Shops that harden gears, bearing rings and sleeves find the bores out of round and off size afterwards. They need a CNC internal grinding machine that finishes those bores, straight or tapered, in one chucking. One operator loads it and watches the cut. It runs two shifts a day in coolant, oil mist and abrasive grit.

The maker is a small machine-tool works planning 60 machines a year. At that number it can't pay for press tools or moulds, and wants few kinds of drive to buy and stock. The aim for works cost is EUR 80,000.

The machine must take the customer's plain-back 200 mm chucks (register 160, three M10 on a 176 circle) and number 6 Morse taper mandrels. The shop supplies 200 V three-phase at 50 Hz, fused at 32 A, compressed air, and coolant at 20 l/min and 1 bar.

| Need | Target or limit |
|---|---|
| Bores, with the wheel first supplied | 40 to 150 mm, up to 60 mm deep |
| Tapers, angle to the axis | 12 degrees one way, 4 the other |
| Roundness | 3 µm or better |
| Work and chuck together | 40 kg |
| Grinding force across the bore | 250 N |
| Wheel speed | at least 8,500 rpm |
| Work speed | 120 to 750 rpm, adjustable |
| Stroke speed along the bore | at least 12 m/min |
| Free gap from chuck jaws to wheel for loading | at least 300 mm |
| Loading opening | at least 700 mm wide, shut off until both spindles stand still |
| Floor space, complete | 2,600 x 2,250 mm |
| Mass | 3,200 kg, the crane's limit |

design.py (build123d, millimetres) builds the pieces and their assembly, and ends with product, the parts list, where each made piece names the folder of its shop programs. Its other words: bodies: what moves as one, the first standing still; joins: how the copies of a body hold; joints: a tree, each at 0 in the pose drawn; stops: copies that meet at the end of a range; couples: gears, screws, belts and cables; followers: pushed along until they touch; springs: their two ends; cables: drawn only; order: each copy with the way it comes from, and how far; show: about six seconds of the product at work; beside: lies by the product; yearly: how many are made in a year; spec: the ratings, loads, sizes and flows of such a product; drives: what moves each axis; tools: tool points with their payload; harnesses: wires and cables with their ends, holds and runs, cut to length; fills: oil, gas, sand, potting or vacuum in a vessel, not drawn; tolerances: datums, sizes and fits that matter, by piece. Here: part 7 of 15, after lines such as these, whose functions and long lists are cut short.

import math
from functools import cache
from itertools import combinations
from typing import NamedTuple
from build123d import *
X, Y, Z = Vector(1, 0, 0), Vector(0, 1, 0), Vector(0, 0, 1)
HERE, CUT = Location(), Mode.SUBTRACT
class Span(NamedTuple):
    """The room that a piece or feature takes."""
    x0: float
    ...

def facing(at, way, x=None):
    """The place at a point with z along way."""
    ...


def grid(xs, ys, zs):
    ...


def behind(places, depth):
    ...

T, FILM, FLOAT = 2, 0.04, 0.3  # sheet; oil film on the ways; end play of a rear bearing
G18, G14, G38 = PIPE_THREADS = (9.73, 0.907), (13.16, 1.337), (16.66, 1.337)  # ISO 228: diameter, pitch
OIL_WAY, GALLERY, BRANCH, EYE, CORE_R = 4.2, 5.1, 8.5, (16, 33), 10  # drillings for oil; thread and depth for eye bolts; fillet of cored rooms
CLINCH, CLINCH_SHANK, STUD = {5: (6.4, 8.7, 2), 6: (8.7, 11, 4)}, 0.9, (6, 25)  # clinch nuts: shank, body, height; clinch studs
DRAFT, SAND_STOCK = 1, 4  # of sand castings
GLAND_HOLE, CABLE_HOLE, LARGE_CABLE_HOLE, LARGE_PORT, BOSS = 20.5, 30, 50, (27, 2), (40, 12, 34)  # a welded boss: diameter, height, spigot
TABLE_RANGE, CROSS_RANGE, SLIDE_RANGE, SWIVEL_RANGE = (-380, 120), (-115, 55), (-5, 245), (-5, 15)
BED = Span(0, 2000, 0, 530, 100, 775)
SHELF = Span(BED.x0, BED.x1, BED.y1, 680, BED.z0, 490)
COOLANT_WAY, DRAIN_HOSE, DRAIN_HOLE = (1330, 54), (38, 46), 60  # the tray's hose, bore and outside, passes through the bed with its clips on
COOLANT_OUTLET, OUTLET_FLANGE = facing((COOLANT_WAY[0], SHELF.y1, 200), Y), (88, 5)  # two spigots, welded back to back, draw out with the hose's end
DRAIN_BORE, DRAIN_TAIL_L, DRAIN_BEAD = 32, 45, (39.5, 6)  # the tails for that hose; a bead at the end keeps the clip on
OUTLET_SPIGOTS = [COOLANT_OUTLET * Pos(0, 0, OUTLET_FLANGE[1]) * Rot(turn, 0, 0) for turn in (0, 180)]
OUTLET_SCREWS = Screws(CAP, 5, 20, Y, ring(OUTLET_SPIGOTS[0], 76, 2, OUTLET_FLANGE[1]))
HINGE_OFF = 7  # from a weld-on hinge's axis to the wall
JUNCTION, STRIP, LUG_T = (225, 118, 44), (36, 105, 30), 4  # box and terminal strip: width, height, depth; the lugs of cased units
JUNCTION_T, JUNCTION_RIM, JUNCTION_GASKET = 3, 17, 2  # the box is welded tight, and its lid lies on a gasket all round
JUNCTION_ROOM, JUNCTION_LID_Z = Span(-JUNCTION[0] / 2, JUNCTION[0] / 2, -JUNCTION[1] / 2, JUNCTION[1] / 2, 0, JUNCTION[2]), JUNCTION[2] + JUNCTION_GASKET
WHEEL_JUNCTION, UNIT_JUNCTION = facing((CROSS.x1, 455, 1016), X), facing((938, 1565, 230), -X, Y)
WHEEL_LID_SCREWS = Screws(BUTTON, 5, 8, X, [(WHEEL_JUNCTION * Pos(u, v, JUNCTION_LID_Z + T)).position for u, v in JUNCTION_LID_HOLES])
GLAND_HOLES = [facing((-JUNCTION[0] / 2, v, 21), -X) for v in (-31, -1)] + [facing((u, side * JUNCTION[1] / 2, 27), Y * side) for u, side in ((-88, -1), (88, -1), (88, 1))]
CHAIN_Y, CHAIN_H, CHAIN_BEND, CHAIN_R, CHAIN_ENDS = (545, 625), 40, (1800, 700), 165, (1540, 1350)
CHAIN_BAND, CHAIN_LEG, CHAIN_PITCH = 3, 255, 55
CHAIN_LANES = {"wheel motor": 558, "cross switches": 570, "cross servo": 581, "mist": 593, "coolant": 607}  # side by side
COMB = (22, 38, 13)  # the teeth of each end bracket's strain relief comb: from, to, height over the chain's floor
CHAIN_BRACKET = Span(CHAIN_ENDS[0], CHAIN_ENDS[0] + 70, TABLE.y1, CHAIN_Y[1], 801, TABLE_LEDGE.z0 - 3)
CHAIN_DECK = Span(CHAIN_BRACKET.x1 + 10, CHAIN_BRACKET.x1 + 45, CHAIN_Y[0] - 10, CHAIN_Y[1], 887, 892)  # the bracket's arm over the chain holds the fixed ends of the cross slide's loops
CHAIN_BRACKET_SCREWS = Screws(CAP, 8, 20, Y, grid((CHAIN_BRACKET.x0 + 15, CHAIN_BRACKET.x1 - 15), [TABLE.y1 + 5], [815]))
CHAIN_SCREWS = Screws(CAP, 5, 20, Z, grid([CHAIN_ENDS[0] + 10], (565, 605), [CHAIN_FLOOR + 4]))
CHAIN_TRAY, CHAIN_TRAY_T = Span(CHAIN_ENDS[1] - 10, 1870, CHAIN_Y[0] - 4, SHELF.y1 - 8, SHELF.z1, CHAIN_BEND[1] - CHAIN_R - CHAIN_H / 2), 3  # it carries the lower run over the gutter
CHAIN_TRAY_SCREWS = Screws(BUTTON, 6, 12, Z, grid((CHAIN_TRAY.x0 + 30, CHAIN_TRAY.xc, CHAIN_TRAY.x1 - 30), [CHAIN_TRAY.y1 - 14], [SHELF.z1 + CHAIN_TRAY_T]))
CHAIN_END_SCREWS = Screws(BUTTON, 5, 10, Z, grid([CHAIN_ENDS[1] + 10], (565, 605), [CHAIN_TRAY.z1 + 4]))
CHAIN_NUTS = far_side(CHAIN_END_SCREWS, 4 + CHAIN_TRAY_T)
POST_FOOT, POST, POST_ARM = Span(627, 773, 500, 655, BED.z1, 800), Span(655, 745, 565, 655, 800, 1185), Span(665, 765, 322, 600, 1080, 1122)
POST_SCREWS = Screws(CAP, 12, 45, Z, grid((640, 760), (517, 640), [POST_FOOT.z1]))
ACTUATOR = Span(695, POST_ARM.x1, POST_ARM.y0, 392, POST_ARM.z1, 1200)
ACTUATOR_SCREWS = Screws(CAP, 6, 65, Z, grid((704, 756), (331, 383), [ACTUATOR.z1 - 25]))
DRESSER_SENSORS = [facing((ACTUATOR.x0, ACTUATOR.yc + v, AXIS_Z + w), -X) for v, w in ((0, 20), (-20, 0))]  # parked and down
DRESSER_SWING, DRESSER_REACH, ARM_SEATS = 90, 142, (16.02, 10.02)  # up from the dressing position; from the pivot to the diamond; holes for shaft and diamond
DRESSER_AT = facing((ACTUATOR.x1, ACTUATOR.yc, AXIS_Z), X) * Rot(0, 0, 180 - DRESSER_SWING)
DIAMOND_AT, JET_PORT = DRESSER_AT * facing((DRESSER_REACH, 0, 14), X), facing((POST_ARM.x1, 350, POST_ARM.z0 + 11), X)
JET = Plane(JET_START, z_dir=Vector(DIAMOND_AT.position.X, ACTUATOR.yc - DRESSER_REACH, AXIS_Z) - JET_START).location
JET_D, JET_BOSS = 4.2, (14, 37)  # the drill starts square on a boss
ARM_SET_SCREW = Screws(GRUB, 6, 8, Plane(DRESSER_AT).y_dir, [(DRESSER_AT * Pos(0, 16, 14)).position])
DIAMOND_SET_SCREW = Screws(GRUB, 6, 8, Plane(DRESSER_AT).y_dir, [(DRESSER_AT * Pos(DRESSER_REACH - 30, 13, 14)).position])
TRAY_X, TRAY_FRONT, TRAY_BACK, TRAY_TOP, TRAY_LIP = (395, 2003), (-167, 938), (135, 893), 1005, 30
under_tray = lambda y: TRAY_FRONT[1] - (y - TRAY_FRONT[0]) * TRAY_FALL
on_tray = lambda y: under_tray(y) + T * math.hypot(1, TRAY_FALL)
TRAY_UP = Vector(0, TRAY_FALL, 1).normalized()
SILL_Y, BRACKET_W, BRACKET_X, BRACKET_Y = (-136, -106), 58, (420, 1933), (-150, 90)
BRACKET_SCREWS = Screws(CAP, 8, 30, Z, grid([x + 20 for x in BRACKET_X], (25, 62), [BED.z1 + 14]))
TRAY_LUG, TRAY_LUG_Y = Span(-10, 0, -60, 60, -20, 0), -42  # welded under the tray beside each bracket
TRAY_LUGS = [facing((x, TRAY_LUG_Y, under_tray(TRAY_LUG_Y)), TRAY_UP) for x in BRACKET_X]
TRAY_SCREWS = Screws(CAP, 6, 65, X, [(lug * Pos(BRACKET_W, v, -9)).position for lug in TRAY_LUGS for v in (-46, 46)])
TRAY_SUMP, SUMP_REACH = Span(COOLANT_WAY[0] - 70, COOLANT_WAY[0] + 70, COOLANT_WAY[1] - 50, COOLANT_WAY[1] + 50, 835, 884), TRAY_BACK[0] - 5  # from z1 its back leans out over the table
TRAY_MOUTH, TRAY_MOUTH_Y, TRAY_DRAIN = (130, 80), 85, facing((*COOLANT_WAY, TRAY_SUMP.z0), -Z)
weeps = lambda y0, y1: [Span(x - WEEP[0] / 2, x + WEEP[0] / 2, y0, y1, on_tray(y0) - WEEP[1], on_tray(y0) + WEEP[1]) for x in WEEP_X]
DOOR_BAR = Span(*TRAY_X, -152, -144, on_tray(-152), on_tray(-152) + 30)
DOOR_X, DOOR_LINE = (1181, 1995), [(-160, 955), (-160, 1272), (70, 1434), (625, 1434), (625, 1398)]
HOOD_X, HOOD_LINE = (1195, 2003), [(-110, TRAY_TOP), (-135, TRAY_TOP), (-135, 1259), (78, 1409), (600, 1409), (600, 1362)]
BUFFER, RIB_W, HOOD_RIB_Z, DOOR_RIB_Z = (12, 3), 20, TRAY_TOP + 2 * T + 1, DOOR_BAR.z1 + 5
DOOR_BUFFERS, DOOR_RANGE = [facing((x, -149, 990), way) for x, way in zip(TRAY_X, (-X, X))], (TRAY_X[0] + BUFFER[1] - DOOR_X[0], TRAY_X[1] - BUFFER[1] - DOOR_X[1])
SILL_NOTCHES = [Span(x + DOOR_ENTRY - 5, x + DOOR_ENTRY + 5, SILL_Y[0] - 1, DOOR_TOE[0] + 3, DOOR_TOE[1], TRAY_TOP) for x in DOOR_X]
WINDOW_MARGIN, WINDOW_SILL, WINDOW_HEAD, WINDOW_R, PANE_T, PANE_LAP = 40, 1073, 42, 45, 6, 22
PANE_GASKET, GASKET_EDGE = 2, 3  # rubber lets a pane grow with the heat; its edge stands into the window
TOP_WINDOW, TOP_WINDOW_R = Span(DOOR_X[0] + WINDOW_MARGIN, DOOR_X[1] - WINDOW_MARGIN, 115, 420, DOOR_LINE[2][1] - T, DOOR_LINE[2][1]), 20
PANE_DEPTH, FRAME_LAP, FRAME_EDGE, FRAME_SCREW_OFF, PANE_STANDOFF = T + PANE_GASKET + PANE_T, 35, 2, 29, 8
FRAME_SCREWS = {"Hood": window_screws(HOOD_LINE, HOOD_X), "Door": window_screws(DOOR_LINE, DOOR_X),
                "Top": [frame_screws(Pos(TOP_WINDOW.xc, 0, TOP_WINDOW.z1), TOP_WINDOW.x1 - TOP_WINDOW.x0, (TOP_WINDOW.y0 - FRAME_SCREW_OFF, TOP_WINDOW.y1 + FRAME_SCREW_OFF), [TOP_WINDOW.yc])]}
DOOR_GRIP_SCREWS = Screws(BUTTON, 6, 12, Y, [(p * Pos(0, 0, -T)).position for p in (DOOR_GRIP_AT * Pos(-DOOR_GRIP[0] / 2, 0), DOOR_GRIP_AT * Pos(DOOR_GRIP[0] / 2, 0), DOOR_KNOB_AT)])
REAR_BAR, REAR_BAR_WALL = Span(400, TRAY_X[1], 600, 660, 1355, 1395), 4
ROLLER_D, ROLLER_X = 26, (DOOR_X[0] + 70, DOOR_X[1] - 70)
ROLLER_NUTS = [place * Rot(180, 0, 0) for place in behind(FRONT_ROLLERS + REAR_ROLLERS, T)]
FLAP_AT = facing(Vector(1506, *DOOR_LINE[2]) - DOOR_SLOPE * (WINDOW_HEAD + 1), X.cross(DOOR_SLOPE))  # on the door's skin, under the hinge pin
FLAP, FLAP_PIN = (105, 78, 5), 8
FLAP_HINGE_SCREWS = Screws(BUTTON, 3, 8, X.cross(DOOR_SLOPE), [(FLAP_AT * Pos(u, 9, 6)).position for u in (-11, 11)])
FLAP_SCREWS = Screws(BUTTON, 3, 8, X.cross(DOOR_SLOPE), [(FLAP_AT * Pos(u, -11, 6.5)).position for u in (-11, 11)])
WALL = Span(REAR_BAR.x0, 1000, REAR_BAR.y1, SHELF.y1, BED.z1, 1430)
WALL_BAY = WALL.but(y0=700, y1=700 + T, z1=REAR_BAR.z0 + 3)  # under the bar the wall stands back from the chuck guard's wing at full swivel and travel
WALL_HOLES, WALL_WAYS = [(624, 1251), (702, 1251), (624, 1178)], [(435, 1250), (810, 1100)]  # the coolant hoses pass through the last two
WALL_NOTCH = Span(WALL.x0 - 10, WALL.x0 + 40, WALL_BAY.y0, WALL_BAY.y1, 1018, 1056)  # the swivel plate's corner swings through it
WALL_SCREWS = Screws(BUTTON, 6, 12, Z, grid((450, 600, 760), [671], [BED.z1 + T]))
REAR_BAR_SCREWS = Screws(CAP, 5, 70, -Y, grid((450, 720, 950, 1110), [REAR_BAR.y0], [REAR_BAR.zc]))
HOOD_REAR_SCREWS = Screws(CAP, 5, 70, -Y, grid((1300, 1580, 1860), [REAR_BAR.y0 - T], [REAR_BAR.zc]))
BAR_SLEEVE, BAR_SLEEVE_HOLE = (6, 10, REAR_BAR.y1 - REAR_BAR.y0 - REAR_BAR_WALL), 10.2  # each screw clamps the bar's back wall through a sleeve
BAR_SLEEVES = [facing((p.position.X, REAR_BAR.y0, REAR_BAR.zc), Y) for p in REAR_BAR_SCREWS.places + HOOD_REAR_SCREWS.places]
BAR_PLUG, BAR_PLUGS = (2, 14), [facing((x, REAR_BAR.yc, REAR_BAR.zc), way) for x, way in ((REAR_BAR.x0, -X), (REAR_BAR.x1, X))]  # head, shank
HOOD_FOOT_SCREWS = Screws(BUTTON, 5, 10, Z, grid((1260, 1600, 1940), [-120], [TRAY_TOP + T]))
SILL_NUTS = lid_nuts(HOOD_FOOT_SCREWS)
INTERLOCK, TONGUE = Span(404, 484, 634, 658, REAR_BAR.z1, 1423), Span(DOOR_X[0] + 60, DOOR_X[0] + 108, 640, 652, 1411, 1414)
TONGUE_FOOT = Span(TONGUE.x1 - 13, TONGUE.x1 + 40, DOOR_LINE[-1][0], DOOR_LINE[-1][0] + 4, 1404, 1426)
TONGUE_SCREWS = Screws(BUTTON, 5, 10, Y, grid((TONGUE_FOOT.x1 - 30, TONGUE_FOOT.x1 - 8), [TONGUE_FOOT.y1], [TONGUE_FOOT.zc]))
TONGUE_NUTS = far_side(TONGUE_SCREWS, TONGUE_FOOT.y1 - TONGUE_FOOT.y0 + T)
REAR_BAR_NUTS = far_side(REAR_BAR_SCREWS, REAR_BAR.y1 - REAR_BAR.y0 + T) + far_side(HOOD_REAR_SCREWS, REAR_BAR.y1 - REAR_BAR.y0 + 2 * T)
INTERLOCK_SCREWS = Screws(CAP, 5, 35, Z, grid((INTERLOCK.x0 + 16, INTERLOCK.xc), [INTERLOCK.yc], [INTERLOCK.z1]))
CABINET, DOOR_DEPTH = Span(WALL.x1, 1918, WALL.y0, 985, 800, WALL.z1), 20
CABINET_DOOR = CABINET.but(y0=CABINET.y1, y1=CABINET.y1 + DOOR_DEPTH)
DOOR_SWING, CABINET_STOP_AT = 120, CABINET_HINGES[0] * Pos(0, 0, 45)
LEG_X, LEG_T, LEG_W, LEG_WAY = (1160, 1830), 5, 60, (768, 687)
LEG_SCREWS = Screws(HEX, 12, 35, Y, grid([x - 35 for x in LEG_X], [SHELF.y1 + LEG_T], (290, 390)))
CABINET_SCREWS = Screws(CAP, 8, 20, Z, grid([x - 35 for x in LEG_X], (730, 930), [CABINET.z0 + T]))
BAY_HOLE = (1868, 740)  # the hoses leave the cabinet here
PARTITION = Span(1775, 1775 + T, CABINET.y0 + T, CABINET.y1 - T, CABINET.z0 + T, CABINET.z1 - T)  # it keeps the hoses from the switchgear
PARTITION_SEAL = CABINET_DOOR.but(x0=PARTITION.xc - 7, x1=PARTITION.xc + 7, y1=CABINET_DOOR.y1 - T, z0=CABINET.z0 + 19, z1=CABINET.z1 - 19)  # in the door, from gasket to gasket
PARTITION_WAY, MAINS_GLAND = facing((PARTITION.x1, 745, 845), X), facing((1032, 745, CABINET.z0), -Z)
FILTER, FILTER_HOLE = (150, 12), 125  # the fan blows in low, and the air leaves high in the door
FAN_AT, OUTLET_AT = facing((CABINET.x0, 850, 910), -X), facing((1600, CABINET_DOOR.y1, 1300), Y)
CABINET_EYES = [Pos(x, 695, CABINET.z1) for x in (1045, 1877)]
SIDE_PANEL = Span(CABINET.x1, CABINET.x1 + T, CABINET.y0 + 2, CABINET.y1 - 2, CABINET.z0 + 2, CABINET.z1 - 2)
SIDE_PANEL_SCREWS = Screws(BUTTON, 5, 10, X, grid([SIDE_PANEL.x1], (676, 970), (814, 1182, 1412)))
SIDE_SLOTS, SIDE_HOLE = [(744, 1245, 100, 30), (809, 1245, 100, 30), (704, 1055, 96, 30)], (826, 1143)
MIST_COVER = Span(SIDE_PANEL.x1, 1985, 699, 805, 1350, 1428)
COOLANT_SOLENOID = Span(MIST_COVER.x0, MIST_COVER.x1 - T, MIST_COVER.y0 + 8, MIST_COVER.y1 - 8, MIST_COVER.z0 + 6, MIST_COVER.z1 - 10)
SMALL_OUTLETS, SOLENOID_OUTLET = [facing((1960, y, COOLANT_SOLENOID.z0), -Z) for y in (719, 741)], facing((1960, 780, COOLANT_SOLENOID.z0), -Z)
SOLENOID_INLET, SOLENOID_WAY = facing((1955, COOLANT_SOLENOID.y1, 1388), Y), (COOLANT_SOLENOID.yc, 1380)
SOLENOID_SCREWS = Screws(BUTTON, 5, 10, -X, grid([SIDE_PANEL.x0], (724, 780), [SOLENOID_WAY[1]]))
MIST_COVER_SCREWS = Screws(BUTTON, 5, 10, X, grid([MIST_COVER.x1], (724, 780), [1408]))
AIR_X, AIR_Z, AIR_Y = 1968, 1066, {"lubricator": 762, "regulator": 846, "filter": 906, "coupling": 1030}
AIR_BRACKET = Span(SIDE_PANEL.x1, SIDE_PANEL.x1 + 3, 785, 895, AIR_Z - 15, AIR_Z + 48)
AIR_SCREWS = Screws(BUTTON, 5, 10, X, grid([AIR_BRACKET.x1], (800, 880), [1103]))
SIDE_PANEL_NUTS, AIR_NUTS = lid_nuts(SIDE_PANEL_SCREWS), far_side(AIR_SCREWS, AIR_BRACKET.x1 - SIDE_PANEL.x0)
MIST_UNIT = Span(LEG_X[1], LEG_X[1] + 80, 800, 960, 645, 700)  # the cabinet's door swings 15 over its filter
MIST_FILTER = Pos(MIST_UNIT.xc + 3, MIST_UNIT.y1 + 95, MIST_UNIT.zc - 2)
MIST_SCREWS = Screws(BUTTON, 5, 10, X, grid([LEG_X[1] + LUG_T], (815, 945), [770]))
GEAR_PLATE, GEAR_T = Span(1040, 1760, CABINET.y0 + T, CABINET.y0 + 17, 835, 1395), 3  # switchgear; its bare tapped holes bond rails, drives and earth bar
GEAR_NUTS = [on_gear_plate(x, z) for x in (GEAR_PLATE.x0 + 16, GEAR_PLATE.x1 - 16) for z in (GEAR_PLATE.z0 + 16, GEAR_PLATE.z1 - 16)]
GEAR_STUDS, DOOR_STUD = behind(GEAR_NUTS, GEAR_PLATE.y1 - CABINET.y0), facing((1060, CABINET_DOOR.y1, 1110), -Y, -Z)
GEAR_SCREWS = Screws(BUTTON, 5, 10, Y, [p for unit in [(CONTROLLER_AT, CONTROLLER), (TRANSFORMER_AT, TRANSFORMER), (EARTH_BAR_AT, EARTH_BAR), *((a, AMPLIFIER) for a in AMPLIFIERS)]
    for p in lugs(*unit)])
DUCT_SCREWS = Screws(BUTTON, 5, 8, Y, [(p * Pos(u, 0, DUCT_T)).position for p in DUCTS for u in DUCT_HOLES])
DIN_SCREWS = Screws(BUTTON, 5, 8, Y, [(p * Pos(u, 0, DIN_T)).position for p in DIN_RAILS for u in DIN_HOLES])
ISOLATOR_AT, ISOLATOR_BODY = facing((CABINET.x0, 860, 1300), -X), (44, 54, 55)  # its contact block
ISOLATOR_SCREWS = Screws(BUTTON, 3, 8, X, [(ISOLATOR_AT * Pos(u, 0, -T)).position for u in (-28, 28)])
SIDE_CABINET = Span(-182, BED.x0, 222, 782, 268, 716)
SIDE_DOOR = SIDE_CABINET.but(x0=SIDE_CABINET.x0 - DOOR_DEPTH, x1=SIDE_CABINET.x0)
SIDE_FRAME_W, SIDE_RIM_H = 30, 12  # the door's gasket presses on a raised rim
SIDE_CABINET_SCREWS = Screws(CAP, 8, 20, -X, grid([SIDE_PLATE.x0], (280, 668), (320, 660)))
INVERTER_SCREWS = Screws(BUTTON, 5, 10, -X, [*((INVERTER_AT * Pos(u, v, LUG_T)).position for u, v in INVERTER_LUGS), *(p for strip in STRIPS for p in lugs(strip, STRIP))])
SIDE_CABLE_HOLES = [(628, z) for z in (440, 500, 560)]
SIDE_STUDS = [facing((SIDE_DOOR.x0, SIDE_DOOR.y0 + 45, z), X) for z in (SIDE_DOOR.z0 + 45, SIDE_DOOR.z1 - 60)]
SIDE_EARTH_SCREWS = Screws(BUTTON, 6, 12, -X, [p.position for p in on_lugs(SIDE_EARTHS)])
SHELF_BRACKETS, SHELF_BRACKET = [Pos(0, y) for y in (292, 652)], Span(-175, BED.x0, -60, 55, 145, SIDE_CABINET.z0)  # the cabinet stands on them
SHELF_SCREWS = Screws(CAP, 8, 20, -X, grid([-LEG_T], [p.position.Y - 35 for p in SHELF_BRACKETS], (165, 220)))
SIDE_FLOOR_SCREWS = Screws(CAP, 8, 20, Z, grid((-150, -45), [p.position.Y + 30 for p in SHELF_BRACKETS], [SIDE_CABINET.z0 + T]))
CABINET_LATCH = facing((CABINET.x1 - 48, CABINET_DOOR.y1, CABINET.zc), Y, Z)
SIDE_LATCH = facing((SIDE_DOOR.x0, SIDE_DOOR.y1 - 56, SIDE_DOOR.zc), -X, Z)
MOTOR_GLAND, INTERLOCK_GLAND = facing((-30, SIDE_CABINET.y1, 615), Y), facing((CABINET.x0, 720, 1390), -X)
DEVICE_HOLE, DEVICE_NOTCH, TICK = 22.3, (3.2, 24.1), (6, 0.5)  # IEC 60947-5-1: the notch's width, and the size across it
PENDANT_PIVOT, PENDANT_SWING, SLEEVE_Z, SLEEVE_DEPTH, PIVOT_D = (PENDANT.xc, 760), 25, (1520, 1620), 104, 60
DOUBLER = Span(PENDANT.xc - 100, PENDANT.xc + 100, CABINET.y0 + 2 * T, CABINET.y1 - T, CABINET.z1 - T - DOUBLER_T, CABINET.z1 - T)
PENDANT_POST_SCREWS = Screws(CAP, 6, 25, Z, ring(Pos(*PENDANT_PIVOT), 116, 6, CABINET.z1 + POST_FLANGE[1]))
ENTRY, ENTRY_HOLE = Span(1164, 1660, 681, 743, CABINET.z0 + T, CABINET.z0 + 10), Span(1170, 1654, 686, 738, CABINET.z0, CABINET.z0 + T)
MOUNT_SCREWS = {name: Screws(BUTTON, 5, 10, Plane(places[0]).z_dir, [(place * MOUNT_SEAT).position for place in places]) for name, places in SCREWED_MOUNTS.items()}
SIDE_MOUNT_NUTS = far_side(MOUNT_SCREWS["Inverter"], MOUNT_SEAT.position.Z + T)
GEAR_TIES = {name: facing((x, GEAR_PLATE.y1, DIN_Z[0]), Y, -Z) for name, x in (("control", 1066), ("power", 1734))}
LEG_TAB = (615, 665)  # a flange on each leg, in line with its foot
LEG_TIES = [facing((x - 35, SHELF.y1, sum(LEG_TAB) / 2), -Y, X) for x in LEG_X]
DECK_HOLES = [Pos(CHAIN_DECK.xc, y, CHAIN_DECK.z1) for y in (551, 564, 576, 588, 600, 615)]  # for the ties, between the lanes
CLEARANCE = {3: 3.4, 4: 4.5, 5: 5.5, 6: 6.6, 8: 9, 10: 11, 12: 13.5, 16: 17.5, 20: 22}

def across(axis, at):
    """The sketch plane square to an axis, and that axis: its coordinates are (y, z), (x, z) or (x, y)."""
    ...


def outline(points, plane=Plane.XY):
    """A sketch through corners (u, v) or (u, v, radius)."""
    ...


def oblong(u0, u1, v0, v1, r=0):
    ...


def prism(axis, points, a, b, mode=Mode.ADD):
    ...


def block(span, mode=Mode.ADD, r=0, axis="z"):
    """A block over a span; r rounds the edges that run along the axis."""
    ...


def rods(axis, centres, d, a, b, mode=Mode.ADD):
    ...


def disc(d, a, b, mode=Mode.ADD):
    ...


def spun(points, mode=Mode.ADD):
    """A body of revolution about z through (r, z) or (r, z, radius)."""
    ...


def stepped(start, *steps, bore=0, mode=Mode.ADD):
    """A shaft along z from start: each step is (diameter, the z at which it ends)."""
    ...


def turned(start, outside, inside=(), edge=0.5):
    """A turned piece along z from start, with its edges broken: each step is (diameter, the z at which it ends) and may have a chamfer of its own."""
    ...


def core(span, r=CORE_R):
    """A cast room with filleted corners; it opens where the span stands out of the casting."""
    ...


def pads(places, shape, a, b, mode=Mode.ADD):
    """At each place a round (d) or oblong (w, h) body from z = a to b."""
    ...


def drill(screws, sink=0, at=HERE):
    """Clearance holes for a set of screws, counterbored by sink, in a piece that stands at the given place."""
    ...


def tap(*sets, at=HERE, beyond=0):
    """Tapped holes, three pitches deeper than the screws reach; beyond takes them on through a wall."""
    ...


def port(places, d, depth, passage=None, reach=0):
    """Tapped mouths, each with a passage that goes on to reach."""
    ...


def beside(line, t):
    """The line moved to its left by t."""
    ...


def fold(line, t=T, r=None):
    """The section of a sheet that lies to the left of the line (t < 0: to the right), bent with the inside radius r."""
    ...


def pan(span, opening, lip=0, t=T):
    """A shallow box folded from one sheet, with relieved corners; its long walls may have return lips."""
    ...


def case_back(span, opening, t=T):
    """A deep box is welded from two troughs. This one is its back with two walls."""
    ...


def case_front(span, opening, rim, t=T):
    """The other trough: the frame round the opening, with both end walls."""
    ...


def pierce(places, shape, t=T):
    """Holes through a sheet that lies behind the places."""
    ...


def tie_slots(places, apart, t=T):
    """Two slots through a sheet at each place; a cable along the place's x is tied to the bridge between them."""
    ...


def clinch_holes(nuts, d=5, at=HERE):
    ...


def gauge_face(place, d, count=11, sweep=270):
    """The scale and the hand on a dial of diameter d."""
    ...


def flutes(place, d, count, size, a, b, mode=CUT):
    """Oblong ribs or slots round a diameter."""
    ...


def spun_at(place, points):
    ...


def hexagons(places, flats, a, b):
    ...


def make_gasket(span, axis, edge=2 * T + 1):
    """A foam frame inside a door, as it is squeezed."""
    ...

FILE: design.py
def make_junction_frame():
    with BuildPart() as part:
        case_front(JUNCTION_ROOM, "+z", JUNCTION_RIM, JUNCTION_T)
        pierce(GLAND_HOLES[:2], GLAND_HOLE, JUNCTION_T)
        tap(WHEEL_LID_SCREWS, at=WHEEL_JUNCTION)
    return part.part


def make_junction_gasket():
    s = JUNCTION_ROOM
    with BuildPart() as part:
        for inset, mode in ((1, Mode.ADD), (JUNCTION_RIM, CUT)):
            prism("z", oblong(s.x0 + inset, s.x1 - inset, s.y0 + inset, s.y1 - inset, 3), s.z1, JUNCTION_LID_Z, mode)
        drill(WHEEL_LID_SCREWS, at=WHEEL_JUNCTION)
    return part.part


@cache
def make_junction_lid():
    with BuildPart() as part:
        block(JUNCTION_ROOM.but(z0=JUNCTION_LID_Z, z1=JUNCTION_LID_Z + T), r=2)
        drill(WHEEL_LID_SCREWS, at=WHEEL_JUNCTION)
    return part.part


def make_chain_bracket():
    b = CHAIN_BRACKET
    with BuildPart() as part:
        prism("x", fold([(b.y0, b.z0), (b.y0, b.z1), (b.y1, b.z1)], -5), b.x0, b.x1)
        prism("x", fold([(b.y0, b.z0), (b.y0, b.z1), (CHAIN_DECK.y0 - 20, b.z1)], -5), b.x1, CHAIN_DECK.x0)
        prism("x", fold([(b.y0, b.z0), (b.y0, b.z1), (CHAIN_DECK.y0, b.z1), (CHAIN_DECK.y0, CHAIN_DECK.z1), (CHAIN_DECK.y1, CHAIN_DECK.z1)], -5), CHAIN_DECK.x0, CHAIN_DECK.x1)
        pierce(DECK_HOLES, 6, 5)
        drill(CHAIN_BRACKET_SCREWS)
        tap(CHAIN_SCREWS)
    return part.part


def make_chain_tray():
    s, t, step = CHAIN_TRAY, CHAIN_TRAY_T, CHAIN_Y[1] + 10
    with BuildPart() as part:
        prism("x", fold([(s.y0, s.z1 + 20), (s.y0, s.z1), (step, s.z1), (step, s.z0 + t), (s.y1, s.z0 + t)], -t), s.x0, s.x1)
        drill(CHAIN_TRAY_SCREWS)
        pierce(CHAIN_NUTS, CLINCH[5][0], t)
    return part.part


def link_seams(pivots, width):
    """The seam between two links and their pivot, on both side bands."""
    faces = [pivot * Rot(turn, 0, 0) * Pos(0, 0, width / 2) for pivot in pivots for turn in (90, -90)]
    pads(faces, (1.5, CHAIN_H + 2), -1, 0, CUT)
    pads(faces, 10, -1.5, 0, CUT)


def make_drag_chain():
    (x, z), outer, inner = CHAIN_BEND, CHAIN_R + CHAIN_H / 2, CHAIN_R - CHAIN_H / 2
    centre, bar = Pos(x, sum(CHAIN_Y) / 2, z), (20, CHAIN_Y[1] - CHAIN_Y[0] - CHAIN_BAND)
    with BuildPart() as part:
        for y in (CHAIN_Y[0], CHAIN_Y[1] - CHAIN_BAND):
            for r, mode in ((outer, Mode.ADD), (inner, CUT)):
                with BuildSketch(across("y", y)[0]) as band:
                    with BuildLine():
                        Polyline((x, z + r), (x - CHAIN_LEG, z + r), (x - CHAIN_LEG, z - r), (x, z - r))
                        ThreePointArc((x, z - r), (x + r, z), (x, z + r))
                    make_face()
                extrude(band.sketch, CHAIN_BAND, dir=Y, mode=mode)
        for r in (inner + 0.5, outer - 4):
            pads([centre * Rot(0, a, 0) for a in range(18, 180, 18)], bar, r, r + 3)
        for r in (-inner - 3.5, outer - 4):
            pads([centre * Pos(-CHAIN_PITCH * k, 0) for k in range(5)], bar, r, r + 3)
        pivots = [centre * Rot(0, a, 0) * Pos(0, 0, CHAIN_R) for a in range(9, 180, 18)] + [centre * Pos(-CHAIN_PITCH * (k + 0.5), 0, r) for k in range(4) for r in (-CHAIN_R, CHAIN_R)]
        link_seams(pivots, CHAIN_Y[1] - CHAIN_Y[0])
    return part.part


def make_chain_run(upper):
    """The straight links at the table's end or at the fixed end, with their end bracket."""
    (x, z), side, screws, seat = CHAIN_BEND, 1 if upper else -1, CHAIN_SCREWS if upper else CHAIN_END_SCREWS, CHAIN_BRACKET.z1 if upper else CHAIN_TRAY.z1
    floor, inset = z + side * CHAIN_R - CHAIN_H / 2, CHAIN_BAND + 0.2
    run = Span(CHAIN_ENDS[not upper], x - abs(TABLE_RANGE[upper]) / 2, CHAIN_Y[0] + inset, CHAIN_Y[1] - inset, floor, floor + CHAIN_H - 4.5)
    with BuildPart() as part:
        for y in (run.y0, run.y1 - CHAIN_BAND):
            block(run.but(y0=y, y1=y + CHAIN_BAND))
        pads([Pos(u, run.yc, floor) for u in range(run.x0 + 70, int(run.x1), CHAIN_PITCH)], (20, run.y1 - run.y0), 0, 3)
        link_seams([Pos(u, run.yc, run.zc) for u in range(run.x0 + 42, int(run.x1) - 10, CHAIN_PITCH)], run.y1 - run.y0)
        block(run.but(x1=run.x0 + COMB[0], z0=seat, z1=floor + 4))
        block(run.but(x0=run.x0 + COMB[0] - 5, x1=run.x0 + COMB[0], z1=floor + COMB[2]))
        pads([Pos(run.x0 + sum(COMB[:2]) / 2, y, floor + COMB[2]) for y in CHAIN_LANES.values()], (COMB[1] - COMB[0], 5), -4, 0)
        drill(screws)
    return part.part


# ================================================================ dresser
def dresser_post_casting():
    with BuildPart() as part:
        block(POST_FOOT, r=8)
        block(POST, r=8)
        block(POST_ARM, r=6)
        pads([JET], JET_BOSS[0], 25, JET_BOSS[1])
        core((POST.x0 + 16, POST.x1 - 16, POST.y0 + 16, POST.y1 - 16, POST_FOOT.z0 - 20, POST.z1 - 16))
        core((POST_ARM.x0 + 14, POST_ARM.x1 - 14, ACTUATOR.y1 + 10, POST.y0 - 6, POST_ARM.z0 - 20, POST_ARM.z1 - 14))
    return part.part


def make_dresser_post():
    with BuildPart() as part:
        add(dresser_post_casting())
        port([JET_PORT], G18[0], 9, GALLERY, 28)
        pads([JET], JET_D, 0, JET_BOSS[1], CUT)
        drill(POST_SCREWS)
        tap(ACTUATOR_SCREWS, MOUNT_SCREWS["Dresser"])
    return part.part


def make_actuator():
    with BuildPart() as part:
        block(ACTUATOR, r=6, axis="x")
        pads(DRESSER_SENSORS, 12, 0, 14)
        pads([DRESSER_AT], 20.1, -50, 0, CUT)
        drill(ACTUATOR_SCREWS, 26)
    return part.part


def make_actuator_shaft():
    with BuildPart() as part:
        stepped(-50, (20, 3), (16, 25))
    return part.part

def make_dresser_arm():
    with BuildPart() as part:
        prism("z", [(-20, -20, 16), (DRESSER_REACH - 18, -11, 3), (DRESSER_REACH - 18, 11, 3), (-20, 20, 16)], 3, 25)
        disc(ARM_SEATS[0], 3, 25, CUT)
        rods("x", [(0, 14)], ARM_SEATS[1], DRESSER_REACH - 45, DRESSER_REACH, CUT)
        for screw in (ARM_SET_SCREW, DIAMOND_SET_SCREW):
            pads([DRESSER_AT.inverse() * screw.places[0]], screw.d, -screw.length - 3, 3, CUT)
    return part.part


def make_diamond():
    with BuildPart() as part:
        spun([(0, -45), (5, -45), (5, -6), (0.5, 0), (0, 0)])
    return part.part


# ================================================================ tray, hood, door
def make_tray():
    with BuildPart() as part:
        prism("x", fold([(TRAY_FRONT[0], TRAY_TOP), TRAY_FRONT, TRAY_BACK, (TRAY_BACK[0], TRAY_BACK[1] + TRAY_LIP)]), *TRAY_X)
        mouth, (w, h) = Plane(facing((TRAY_SUMP.xc, TRAY_MOUTH_Y, under_tray(TRAY_MOUTH_Y)), TRAY_UP)), TRAY_MOUTH
        extrude(outline(oblong(-w / 2, w / 2, -h / 2, h / 2, 8), mouth), T, mode=CUT)
    return part.part


def make_tray_end():
    with BuildPart() as part:
        prism("x", [(TRAY_FRONT[0], TRAY_TOP), (*TRAY_FRONT, 4), (*TRAY_BACK, 4), (TRAY_BACK[0], TRAY_BACK[1] + TRAY_LIP), (SILL_Y[1], under_tray(SILL_Y[1]) + 20),
            (SILL_Y[1], TRAY_TOP)], 0, T)
    return part.part


def sump_line():
    """The inside of the tray's sump, from the tray's underside round to it again."""
    s = TRAY_SUMP
    return [(s.y0 + T, under_tray(s.y0 + T)), (s.y0 + T, s.z0 + T), (s.y1 - T, s.z0 + T), (s.y1 - T, s.z1 + T), (SUMP_REACH, under_tray(SUMP_REACH))]


def make_tray_sump():
    with BuildPart() as part:
        prism("x", fold(sump_line(), -T), TRAY_SUMP.x0, TRAY_SUMP.x1)
        pierce([TRAY_DRAIN], DRAIN_BORE)
    return part.part


def make_sump_end():
    line = sump_line()
    front, *corners, back = fold(line, -T)[:len(line) - 1:-1]
    with BuildPart() as part:
        prism("x", [(front[0], under_tray(front[0])), *corners, back, line[-1]], 0, T)
    return part.part


def make_drain_spigot():
    """A flange with a tail for the drain hose."""
    with BuildPart() as part:
        turned(0, [OUTLET_FLANGE, (DRAIN_HOSE[0], DRAIN_TAIL_L - DRAIN_BEAD[1]), (DRAIN_BEAD[0], DRAIN_TAIL_L, 0.3)], [(DRAIN_BORE, DRAIN_TAIL_L)])
        drill(OUTLET_SCREWS, at=OUTLET_SPIGOTS[0])
    return part.part


def make_sill():
    with BuildPart() as part:
        prism("x", fold([(SILL_Y[0], TRAY_TOP), (SILL_Y[1], TRAY_TOP), (SILL_Y[1], on_tray(SILL_Y[1] - T))], -T), *TRAY_X)
        clinch_holes(SILL_NUTS)
        for notch in SILL_NOTCHES:
            block(notch, CUT)
        for slot in weeps(SILL_Y[1] - T, SILL_Y[1]):
            block(slot, CUT, r=3, axis="y")
    return part.part


def make_door_bar():
    with BuildPart() as part:
        block(DOOR_BAR)
        for slot in weeps(DOOR_BAR.y0, DOOR_BAR.y1):
            block(slot, CUT)
    return part.part


@cache
def make_tray_lug():
    with BuildPart() as part:
        block(TRAY_LUG)
        tap(TRAY_SCREWS, at=TRAY_LUGS[0])
    return part.part


def tray_bracket_casting():
    """It is drawn from the sand along x, and has stock on its foot and its top."""
    (y0, y1), top = BRACKET_Y, lambda y, by: (y, under_tray(y) + by)
    with BuildPart() as part:
        extrude(outline([top(y0, SAND_STOCK), top(y0, -8), (0, BED.z1 + 6), (0, BED.z1 - SAND_STOCK), (y1, BED.z1 - SAND_STOCK), top(y1, SAND_STOCK)], Plane.YZ.offset(BRACKET_W)), BRACKET_W, dir=-X, taper=DRAFT)
        with BuildPart(mode=CUT) as room:
            extrude(outline([(*top(-95, -18), 6), (4, BED.z1 + 13, 6), (y1 - 10, BED.z1 + 13, 6), (*top(y1 - 10, -18), 6)], Plane.YZ), BRACKET_W - 12, dir=X, taper=1.5 * DRAFT)
            fillet(room.faces().sort_by(Axis.X)[-1].edges(), 4)
    return part.part


@cache
def make_tray_bracket():
    (y0, y1), at = BRACKET_Y, Pos(BRACKET_X[0], 0, 0)
    with BuildPart() as part:
        add(tray_bracket_casting())
        prism("x", [(y0, under_tray(y0)), (y0, BED.z1), (y1, BED.z1), (y1, under_tray(y1))], 0, BRACKET_W, Mode.INTERSECT)
        drill(BRACKET_SCREWS, 2, at=at)
        drill(TRAY_SCREWS, at=at)
    return part.part


def window_line(line, grow):
    """The run of a front window up the wall and the slope of a profile that ends (wall, knee, top, rear, lip)."""
    knee, top = Vector(*line[-4]), Vector(*line[-3])
    return [(knee.X, WINDOW_SILL - grow), tuple(knee)[:2], tuple(top + (knee - top).normalized() * (WINDOW_HEAD - grow))[:2]]


def windows(line, x, inset=0):
    """Cuts the front window, which runs over the knee."""
    sill, knee, head = window_line(line, -inset)
    slope, x0, x1, r = Vector(0, head[0] - knee[0], head[1] - knee[1]), x[0] + WINDOW_MARGIN + inset, x[1] - WINDOW_MARGIN - inset, WINDOW_R - inset
    prism("y", [(x0, sill[1], r), (x1, sill[1], r), (x1, knee[1] + 5), (x0, knee[1] + 5)], knee[0] - 1, knee[0] + PANE_DEPTH + 3 * T, CUT)
    plane = Plane((0, *knee), X, X.cross(slope))
    extrude(outline([(x0, 0), (x1, 0), (x1, slope.length, r), (x0, slope.length, r)], plane), PANE_DEPTH + 3 * T, both=True, mode=CUT)


def behind_window(line, x, depth, t, lap=PANE_LAP):
    """A layer at a depth under the skin, lapping the window all round; all layers bend about one centre."""
    prism("x", fold(beside(window_line(line, lap), -depth), -t, PANE_T + PANE_DEPTH - depth - t), x[0] + WINDOW_MARGIN - lap, x[1] - WINDOW_MARGIN + lap)


def make_pane_gasket(line, x):
    with BuildPart() as part:
        behind_window(line, x, T, PANE_GASKET)
        windows(line, x, GASKET_EDGE)
    return part.part


def make_pane(line, x):
    """Bent hot; it has no holes, and room to grow between the standoffs."""
    with BuildPart() as part:
        behind_window(line, x, T + PANE_GASKET, PANE_T)
    return part.part


def make_pane_frame(name, line, x):
    with BuildPart() as part:
        behind_window(line, x, PANE_DEPTH, T, FRAME_LAP)
        windows(line, x, -FRAME_EDGE)
        for screws in FRAME_SCREWS[name]:
            drill(screws)
    return part.part


@cache
def make_pane_standoff():
    with BuildPart() as part:
        disc(PANE_STANDOFF, -PANE_DEPTH, -T)
        disc(PANE_STANDOFF + 4, -T - 1.5, -T)
        disc(5, -PANE_DEPTH, -T - 1, CUT)
    return part.part


def make_hood():
    with BuildPart() as part:
        prism("x", fold(HOOD_LINE, -T), *HOOD_X)
        windows(HOOD_LINE, HOOD_X)
        drill(HOOD_REAR_SCREWS)
        drill(HOOD_FOOT_SCREWS)
    return part.part


def make_rib(line, start, nuts=(), toe=None):
    """The flange at the end of a skin, from the height start."""
    run = [(line[-4][0], start), *line[-4:-2], (REAR_BAR.y0 - 5, line[-2][1])]
    skin, inner = beside(run, -T), beside(run, -RIB_W)
    with BuildPart() as part:
        prism("x", [skin[0], (*skin[1], T), (*skin[2], T), skin[3], *inner[::-1]], 0, T)
        if toe:
            block((0, T, inner[0][0], toe[0], start, toe[1]))
        if nuts:
            clinch_holes(nuts, at=Pos(HOOD_X[1] - T, 0))
    return part.part


def make_door():
    with BuildPart() as part:
        prism("x", fold(DOOR_LINE, -T), *DOOR_X)
        windows(DOOR_LINE, DOOR_X)
        block(TOP_WINDOW, CUT, r=TOP_WINDOW_R)
        clinch_holes(ROLLER_NUTS + TONGUE_NUTS)
        drill(DOOR_GRIP_SCREWS)
        tap(FLAP_HINGE_SCREWS)
    return part.part


def make_tongue():
    with BuildPart() as part:
        block(TONGUE_FOOT, r=3, axis="y")
        block(TONGUE, r=3)
        block(TONGUE.but(x0=TONGUE_FOOT.x0, y0=TONGUE_FOOT.y1))
        rods("z", [(TONGUE.x0 + 10, TONGUE.yc)], 6, TONGUE.z0, TONGUE.z1, CUT)
        drill(TONGUE_SCREWS)
    return part.part


def under_top_window(grow, depth, t):
    w = TOP_WINDOW
    return Span(w.x0 - grow, w.x1 + grow, w.y0 - grow, w.y1 + grow, w.z0 - depth - t, w.z0 - depth)


def make_top_gasket():
    with BuildPart() as part:
        block(under_top_window(PANE_LAP, 0, PANE_GASKET), r=5)
        block(under_top_window(-GASKET_EDGE, 0, PANE_GASKET), CUT, r=TOP_WINDOW_R - GASKET_EDGE)
    return part.part


def make_top_pane():
    with BuildPart() as part:
        block(under_top_window(PANE_LAP, PANE_GASKET, PANE_T), r=5)
    return part.part


def make_top_frame():
    with BuildPart() as part:
        block(under_top_window(FRAME_LAP, PANE_DEPTH - T, T), r=5)
        block(under_top_window(FRAME_EDGE, PANE_DEPTH - T, T), CUT, r=TOP_WINDOW_R + FRAME_EDGE)
        drill(*FRAME_SCREWS["Top"])
    return part.part


@cache
def make_roller(flanged):
    """A stud roller with its bearing inside; the flanges straddle the front bar."""
    near, far, d = DOOR_BAR.y0 - DOOR_LINE[0][0] - T - 0.3, DOOR_BAR.y1 - DOOR_LINE[0][0] - T + 0.3, ROLLER_D - 2 * FILM
    with BuildPart() as part:
        stepped(-2 * T, (5, 0), (12, near - 2), *([(d + 6, near), (d, far), (d + 6, far + 2)] if flanged else [(d, far + 2)]))
    return part.part


def make_knob():
    with BuildPart() as part:
        spun([(3, 0), (8, 0), (7, 12), (16, 16, 3), (16, 31, 8), (0, 31), (0, 13), (3, 13)])
    return part.part


def make_flap_hinge(moving):
    """The leaves of a small butt hinge."""
    with BuildPart() as part:
        if moving:
            block((-18, 18, -17, -4, FLAP[2], FLAP[2] + 1.5))
            block((-6, 6, -5, 0, FLAP[2], FLAP[2] + 1.5))
            rods("x", [(0, FLAP_PIN)], 6, -6, 6)
            rods("x", [(0, FLAP_PIN)], 3.1, -6, 6, CUT)
            drill(FLAP_SCREWS, at=FLAP_AT)
        else:
            block((-18, 18, 3.5, 15, 0, 6))
            for x in (-18, 6.1):
                block((x, x + 11.9, 0, 4, 4, 7))
                rods("x", [(0, FLAP_PIN)], 6, x, x + 11.9)
            rods("x", [(0, FLAP_PIN)], 3, -18, 18)
            drill(FLAP_HINGE_SCREWS, at=FLAP_AT)
    return part.part


def make_flap():
    w, h, t = FLAP
    with BuildPart() as part:
        prism("z", [(-w / 2, -4, 3), (w / 2, -4, 3), (w / 2, -h, 14), (-w / 2, -h, 14)], 0, t)
        tap(FLAP_SCREWS, at=FLAP_AT)
    return part.part


def make_splash_wall():
    w, bay = WALL, WALL_BAY
    with BuildPart() as part:
        prism("x", fold([(w.y0, w.z0 + T), (bay.y0, w.z0 + T), (bay.y0, bay.z1), (w.y0, bay.z1), (w.y0, w.z1), (w.y0 + 30, w.z1)], -T), w.x0, w.x1)
        rods("y", WALL_HOLES, 11, bay.y0, bay.y1, CUT)
        rods("y", WALL_WAYS, CABLE_HOLE, bay.y0, bay.y1, CUT)
        block(WALL_NOTCH, CUT, r=6, axis="y")
        drill(WALL_SCREWS)
        clinch_holes(REAR_BAR_NUTS)
    return part.part


def make_rear_bar():
    b, t = REAR_BAR, REAR_BAR_WALL
    with BuildPart() as part:
        block(b, r=t + 1, axis="x")
        block((b.x0, b.x1, b.y0 + t, b.y1 - t, b.z0 + t, b.z1 - t), CUT, r=1, axis="x")
        drill(REAR_BAR_SCREWS)
        drill(HOOD_REAR_SCREWS)
        pads(BAR_SLEEVES, BAR_SLEEVE_HOLE, 0, t, CUT)
        tap(INTERLOCK_SCREWS)
    return part.part


@cache
def make_bar_sleeve():
    bore, d, length = BAR_SLEEVE
    with BuildPart() as part:
        stepped(0, (d, length), bore=bore)
    return part.part


@cache
def make_bar_plug():
    (head, shank), w, h = BAR_PLUG, (REAR_BAR.y1 - REAR_BAR.y0) / 2, (REAR_BAR.z1 - REAR_BAR.z0) / 2
    with BuildPart() as part:
        block((-w, w, -h, h, 0, head), r=REAR_BAR_WALL + 1)
        for inset, mode in ((REAR_BAR_WALL, Mode.ADD), (REAR_BAR_WALL + head, CUT)):
            block((inset - w, w - inset, inset - h, h - inset, -shank, 0), mode, r=1)
    return part.part


def make_interlock():
    with BuildPart() as part:
        block(INTERLOCK, r=3)
        drill(INTERLOCK_SCREWS)
        block((TONGUE.x0 + DOOR_RANGE[0] - 3, INTERLOCK.x1, TONGUE.y0 - 2, TONGUE.y1 + 2, TONGUE.z0 - 1.5, TONGUE.z1 + 1.5), CUT)
    return part.part


# ================================================================ cabinets and air set
def make_cabinet():
    c = CABINET
    with BuildPart() as part:
        case_back(c, "+y")
        rods("z", [PENDANT_PIVOT], LARGE_CABLE_HOLE, c.z1 - T, c.z1, CUT)
        rods("z", [BAY_HOLE], LARGE_CABLE_HOLE, c.z0, c.z0 + T, CUT)
        block(ENTRY_HOLE, CUT, r=3)
        pierce([MAINS_GLAND], 32.5)
        pierce(CABINET_EYES, CLEARANCE[8])
        clinch_holes(REAR_BAR_NUTS)
        pierce(behind(GEAR_STUDS, -T), STUD[0])
        drill(CABINET_SCREWS)
        drill(PENDANT_POST_SCREWS)
    return part.part


def make_cabinet_frame():
    c = CABINET
    with BuildPart() as part:
        case_front(c, "+y", 20)
        block((c.x1 - T, c.x1, c.y0 + 30, c.y1 - 30, c.z0 + 30, c.z1 - 30), CUT, r=15, axis="x")
        pierce([ISOLATOR_AT], (ISOLATOR_BODY[0] + 1, ISOLATOR_BODY[1] + 1))
        drill(ISOLATOR_SCREWS)
        pierce([FAN_AT], (FILTER_HOLE, FILTER_HOLE))
        clinch_holes(SIDE_PANEL_NUTS)
        pierce([INTERLOCK_GLAND], GLAND_HOLE)
    return part.part


def make_partition():
    with BuildPart() as part:
        block(PARTITION, r=2 * T, axis="x")
        block(PARTITION.but(y0=PARTITION.yc, y1=CABINET.y1, z0=CABINET.z0 + 20.5, z1=CABINET.z1 - 20.5))  # a tongue, flush with the frame, meets the door's seal
        pierce([PARTITION_WAY], CABLE_HOLE)
    return part.part


def make_cabinet_gasket():
    """A cross strip seals on the partition."""
    frame = make_gasket(CABINET_DOOR.but(y1=CABINET_DOOR.y1 - T), "y")
    with BuildPart() as part:
        add(frame)
        block(PARTITION_SEAL)
    return part.part


def make_doubler():
    """It stiffens the roof under the pendant's post."""
    with BuildPart() as part:
        block(DOUBLER, r=4)
        rods("z", [PENDANT_PIVOT], LARGE_CABLE_HOLE, DOUBLER.z0, DOUBLER.z1, CUT)
        tap(PENDANT_POST_SCREWS)
    return part.part


def make_cabinet_door():
    with BuildPart() as part:
        pan(CABINET_DOOR, "-y")
        pierce([CABINET_LATCH], DEVICE_HOLE)
        pierce([OUTLET_AT], (FILTER_HOLE, FILTER_HOLE))
        pierce(behind([DOOR_STUD], -T), STUD[0])
    return part.part


def make_door_stop():
    """About the hinge's axis: the door's face meets it when it stands open."""
    face = [tuple(Vector(s, DOOR_DEPTH).rotate(Axis.Z, DOOR_SWING))[:2] for s in (11, 30)]
    with BuildPart() as part:
        prism("z", [(HINGE_OFF, -50), (HINGE_OFF, -25), (-23, -25, 5), *face, (-45, 8), (-45, -50, 15)], 0, 6)
    return part.part


def make_cabinet_leg():
    """Folded from plate: a web with a flange on the bed and one under the cabinet."""
    y0, top, bend, at = SHELF.y1, CABINET.z0, 2 * LEG_T, Pos(LEG_X[0], 0, 0)
    with BuildPart() as part:
        prism("x", [(y0 + bend, 260), (y0 + 70, 260, 20), (CABINET.y1 - 10, 600, 20), (CABINET.y1 - 10, top - bend), (y0 + bend, top - bend)], -LEG_T, 0)
        prism("z", fold([(-LEG_W, y0), (0, y0), (0, y0 + 30)], LEG_T), 260, 430)
        prism("y", fold([(0, top - 30), (0, top), (-LEG_W, top)], LEG_T), y0 + 20, CABINET.y1 - 10)
        rods("x", [LEG_WAY], CABLE_HOLE, -LEG_T, 0, CUT)
        drill(LEG_SCREWS, at=at)
        drill(CABINET_SCREWS, at=at)
        tap(MIST_SCREWS, at=Pos(LEG_X[1], 0, 0))
        prism("z", fold([(-LEG_W, y0), (0, y0), (0, y0 + 30)], LEG_T), *LEG_TAB)
        tie_slots([at.inverse() * LEG_TIES[0]], 16, LEG_T)
    return part.part


def make_side_panel():
    p = SIDE_PANEL
    with BuildPart() as part:
        block(p, r=3, axis="x")
        for y, z, length, w in SIDE_SLOTS:
            block((p.x0, p.x1, y - w / 2, y + w / 2, z - length / 2, z + length / 2), CUT, r=w / 2 - 0.1, axis="x")
        rods("x", [SIDE_HOLE], LARGE_CABLE_HOLE, p.x0, p.x1, CUT)
        rods("x", [SOLENOID_WAY], GLAND_HOLE, p.x0, p.x1, CUT)
        drill(SIDE_PANEL_SCREWS)
        drill(SOLENOID_SCREWS)
        clinch_holes(AIR_NUTS)
    return part.part


def make_mist_cover():
    with BuildPart() as part:
        pan(MIST_COVER, "-x")
        pads(SMALL_OUTLETS, 18, 0, 10, CUT)
        pads([SOLENOID_OUTLET, SOLENOID_INLET], 27, 0, 10, CUT)
        drill(MIST_COVER_SCREWS)
    return part.part


def make_coolant_solenoid():
    """One inlet and three outlets; its lead leaves at the back."""
    with BuildPart() as part:
        block(COOLANT_SOLENOID, r=3, axis="x")
        port(SMALL_OUTLETS, G18[0], 9)
        port([SOLENOID_OUTLET, SOLENOID_INLET], G38[0], 13)
        tap(SOLENOID_SCREWS, MIST_COVER_SCREWS)
    return part.part

def make_air_set():
    """Filter, regulator and lubricator on their bracket, with the inlet coupling; the bowls' guards have sight slots."""
    y, z = AIR_Y, AIR_Z
    lubricator, separator, line = Pos(AIR_X, y["lubricator"], z), Pos(AIR_X, y["filter"], z), facing((AIR_X, 0, z), Y)
    with BuildPart() as part:
        block(AIR_BRACKET, r=4, axis="x")
        block((SIDE_PANEL.x1, AIR_X, 812, 822, z - 12, z + 12))
        for name in ("regulator", "filter"):
            block((AIR_X - 25, AIR_X + 25, y[name] - 27, y[name] + 27, z - 20, z + 20), r=8)
        rods("z", [(AIR_X, y["regulator"] + 14)], 24, z + 20, z + 30)
        pads([line], 17, y["lubricator"] - 62, y["coupling"])
        pads([line], 25, y["filter"] + 40, y["filter"] + 62)
        for start, length in ((y["lubricator"] - 50, 10), (y["lubricator"] + 40, 9), (y["filter"] + 68, 14), (y["coupling"] - 22, 8)):
            hexagons([line], 22, start, start + length)
        spun_at(lubricator, [(0, -140), (8, -140), (8, -125), (37, -125, 24), (37, -42), (42, -42), (42, -22), (39, -22), (39, 16, 6), (12, 16), (12, 24), (8, 24), (8, 42, 6), (0, 42)])
        pads([lubricator], (36, 80), -16, 17)
        flutes(lubricator, 84, 18, (4, 6), -40, -27, Mode.ADD)
        spun_at(separator, [(0, -112), (8, -112), (8, -100), (21, -100, 12), (21, -32), (24, -32), (24, 0), (0, 0)])
        for bowl, radius, width, foot, head in ((lubricator, 37, 16, -108, -52), (separator, 21, 11, -86, -38)):
            for turn in (30, 120, 210, 300):
                wall = Plane(bowl * Rot(0, 0, turn) * facing((radius - 4, 0, 0), X))
                extrude(outline(oblong(-width / 2, width / 2, foot, head, width / 2 - 0.5), wall), 5, mode=CUT)
        drill(AIR_SCREWS)
        add(make_air_trim("gauge"))
    return part.part


def make_air_trim(kind):
    at = (AIR_X, AIR_Y["regulator"])
    with BuildPart() as part:
        if kind == "knob":
            rods("z", [at], 48, AIR_Z - 38, AIR_Z - 20)
            rods("z", [at], 39, AIR_Z - 84, AIR_Z - 38)
            flutes(Pos(at), 39, 12, (3, 3), AIR_Z - 84, AIR_Z - 50)
        elif kind == "gauge":
            dial = facing((AIR_X + 45, at[1] + 14, AIR_Z), X)
            pads([dial], 42, -20, 3)
            pads([dial], 37, 0, 3, CUT)
            gauge_face(dial, 37)
        else:  # pressure switch
            block((AIR_X - 10, AIR_X + 12, at[1] - 24, at[1], AIR_Z + 20, AIR_Z + 68), r=2)
    return part.part


def make_mist_unit():
    u = MIST_UNIT
    bowl, risers = Pos(MIST_FILTER.position.X, u.y0 + 45, u.z0), [Pos(u.xc + 14, u.y0 + y, u.z1) for y in (45, 102, 134)]
    with BuildPart() as part:
        block(u, r=10)
        fillet(part.edges().group_by(Axis.Z)[-1], 3)
        block(u.but(x1=u.x0 + LUG_T, z1=785))
        spun_at(bowl, [(0, -60), (29, -60, 10), (32, -8), (35, -8), (35, 0), (0, 0)])
        pads([Pos(p) for p in grid((u.x0 + 18, u.x1 - 12), (u.y0 + 14, u.y0 + 76), [u.z1])], 10, 0, 6)
        pads(risers, 14, 0, 52)
        for z in (0, 32):
            hexagons(risers, 21, z, z + 14)
        rods("y", [(MIST_FILTER.position.X, u.zc)], 22, u.y0 - 30, u.y1 + 75)
        spun_at(MIST_FILTER, [(0, -45), (7, -45), (7, -36), (11, -36), (11, -25), (36, -16, 6), (36, 14), (40, 14), (40, 28), (36, 28), (36, 84), (39, 84), (39, 106, 5),
                              (20, 108), (20, 114), (0, 114)])
        drill(MIST_SCREWS)
    return part.part


def make_gear_plate():
    with BuildPart() as part:
        pan(GEAR_PLATE, "-y", t=GEAR_T)
        pierce(GEAR_NUTS, CLEARANCE[STUD[0]], GEAR_T)
        tap(GEAR_SCREWS, DUCT_SCREWS, DIN_SCREWS)
        tie_slots(GEAR_TIES.values(), 10, GEAR_T)
    return part.part


@cache
def make_shelf_bracket():
    """Folded from plate: a web with a flange on the bed and one under the cabinet."""
    b, bend = SHELF_BRACKET, 2 * LEG_T
    with BuildPart() as part:
        prism("y", [(-bend, b.z0), (-45, b.z0, 10), (b.x0, b.z1 - 40, 10), (b.x0, b.z1 - bend), (-bend, b.z1 - bend)], -LEG_T, 0)
        prism("z", fold([(0, b.y0), (0, 0), (-30, 0)], LEG_T), b.z0, b.z1 - 30)
        prism("x", fold([(-LEG_T, b.z1 - 30), (-LEG_T, b.z1), (b.y1, b.z1)], -LEG_T), b.x0, -20)
        drill(SHELF_SCREWS, at=SHELF_BRACKETS[0])
        drill(SIDE_FLOOR_SCREWS, at=SHELF_BRACKETS[0])
    return part.part


def make_side_cabinet():
    with BuildPart() as part:
        case_back(SIDE_CABINET, "-x")
        rods("x", SIDE_CABLE_HOLES, LARGE_CABLE_HOLE, -T, 0, CUT)
        for screws in (SIDE_CABINET_SCREWS, SIDE_FLOOR_SCREWS, SIDE_EARTH_SCREWS):
            drill(screws)
        pads(INVERTER_SCREWS.places, CLEARANCE[6], -INVERTER_SCREWS.length - T, 0, CUT)
        clinch_holes(SIDE_MOUNT_NUTS)
    return part.part


def make_side_frame():
    with BuildPart() as part:
        case_front(SIDE_CABINET, "-x", SIDE_FRAME_W)
        pierce([MOTOR_GLAND], GLAND_HOLE)
    return part.part


@cache
def make_side_rim():
    """Two of these angles go round the opening."""
    c = SIDE_CABINET
    w, h = ((b - a) / 2 - SIDE_FRAME_W + T for a, b in ((c.y0, c.y1), (c.z0, c.z1)))
    with BuildPart() as part:
        prism("x", fold([(T - w, -h), (w, -h), (w, h)]), -SIDE_RIM_H, 0)
    return part.part


def make_side_door():
    with BuildPart() as part:
        pan(SIDE_DOOR, "+x")
        pierce([SIDE_LATCH], DEVICE_HOLE)
        pierce(behind(SIDE_STUDS, -T), STUD[0])
    return part.part
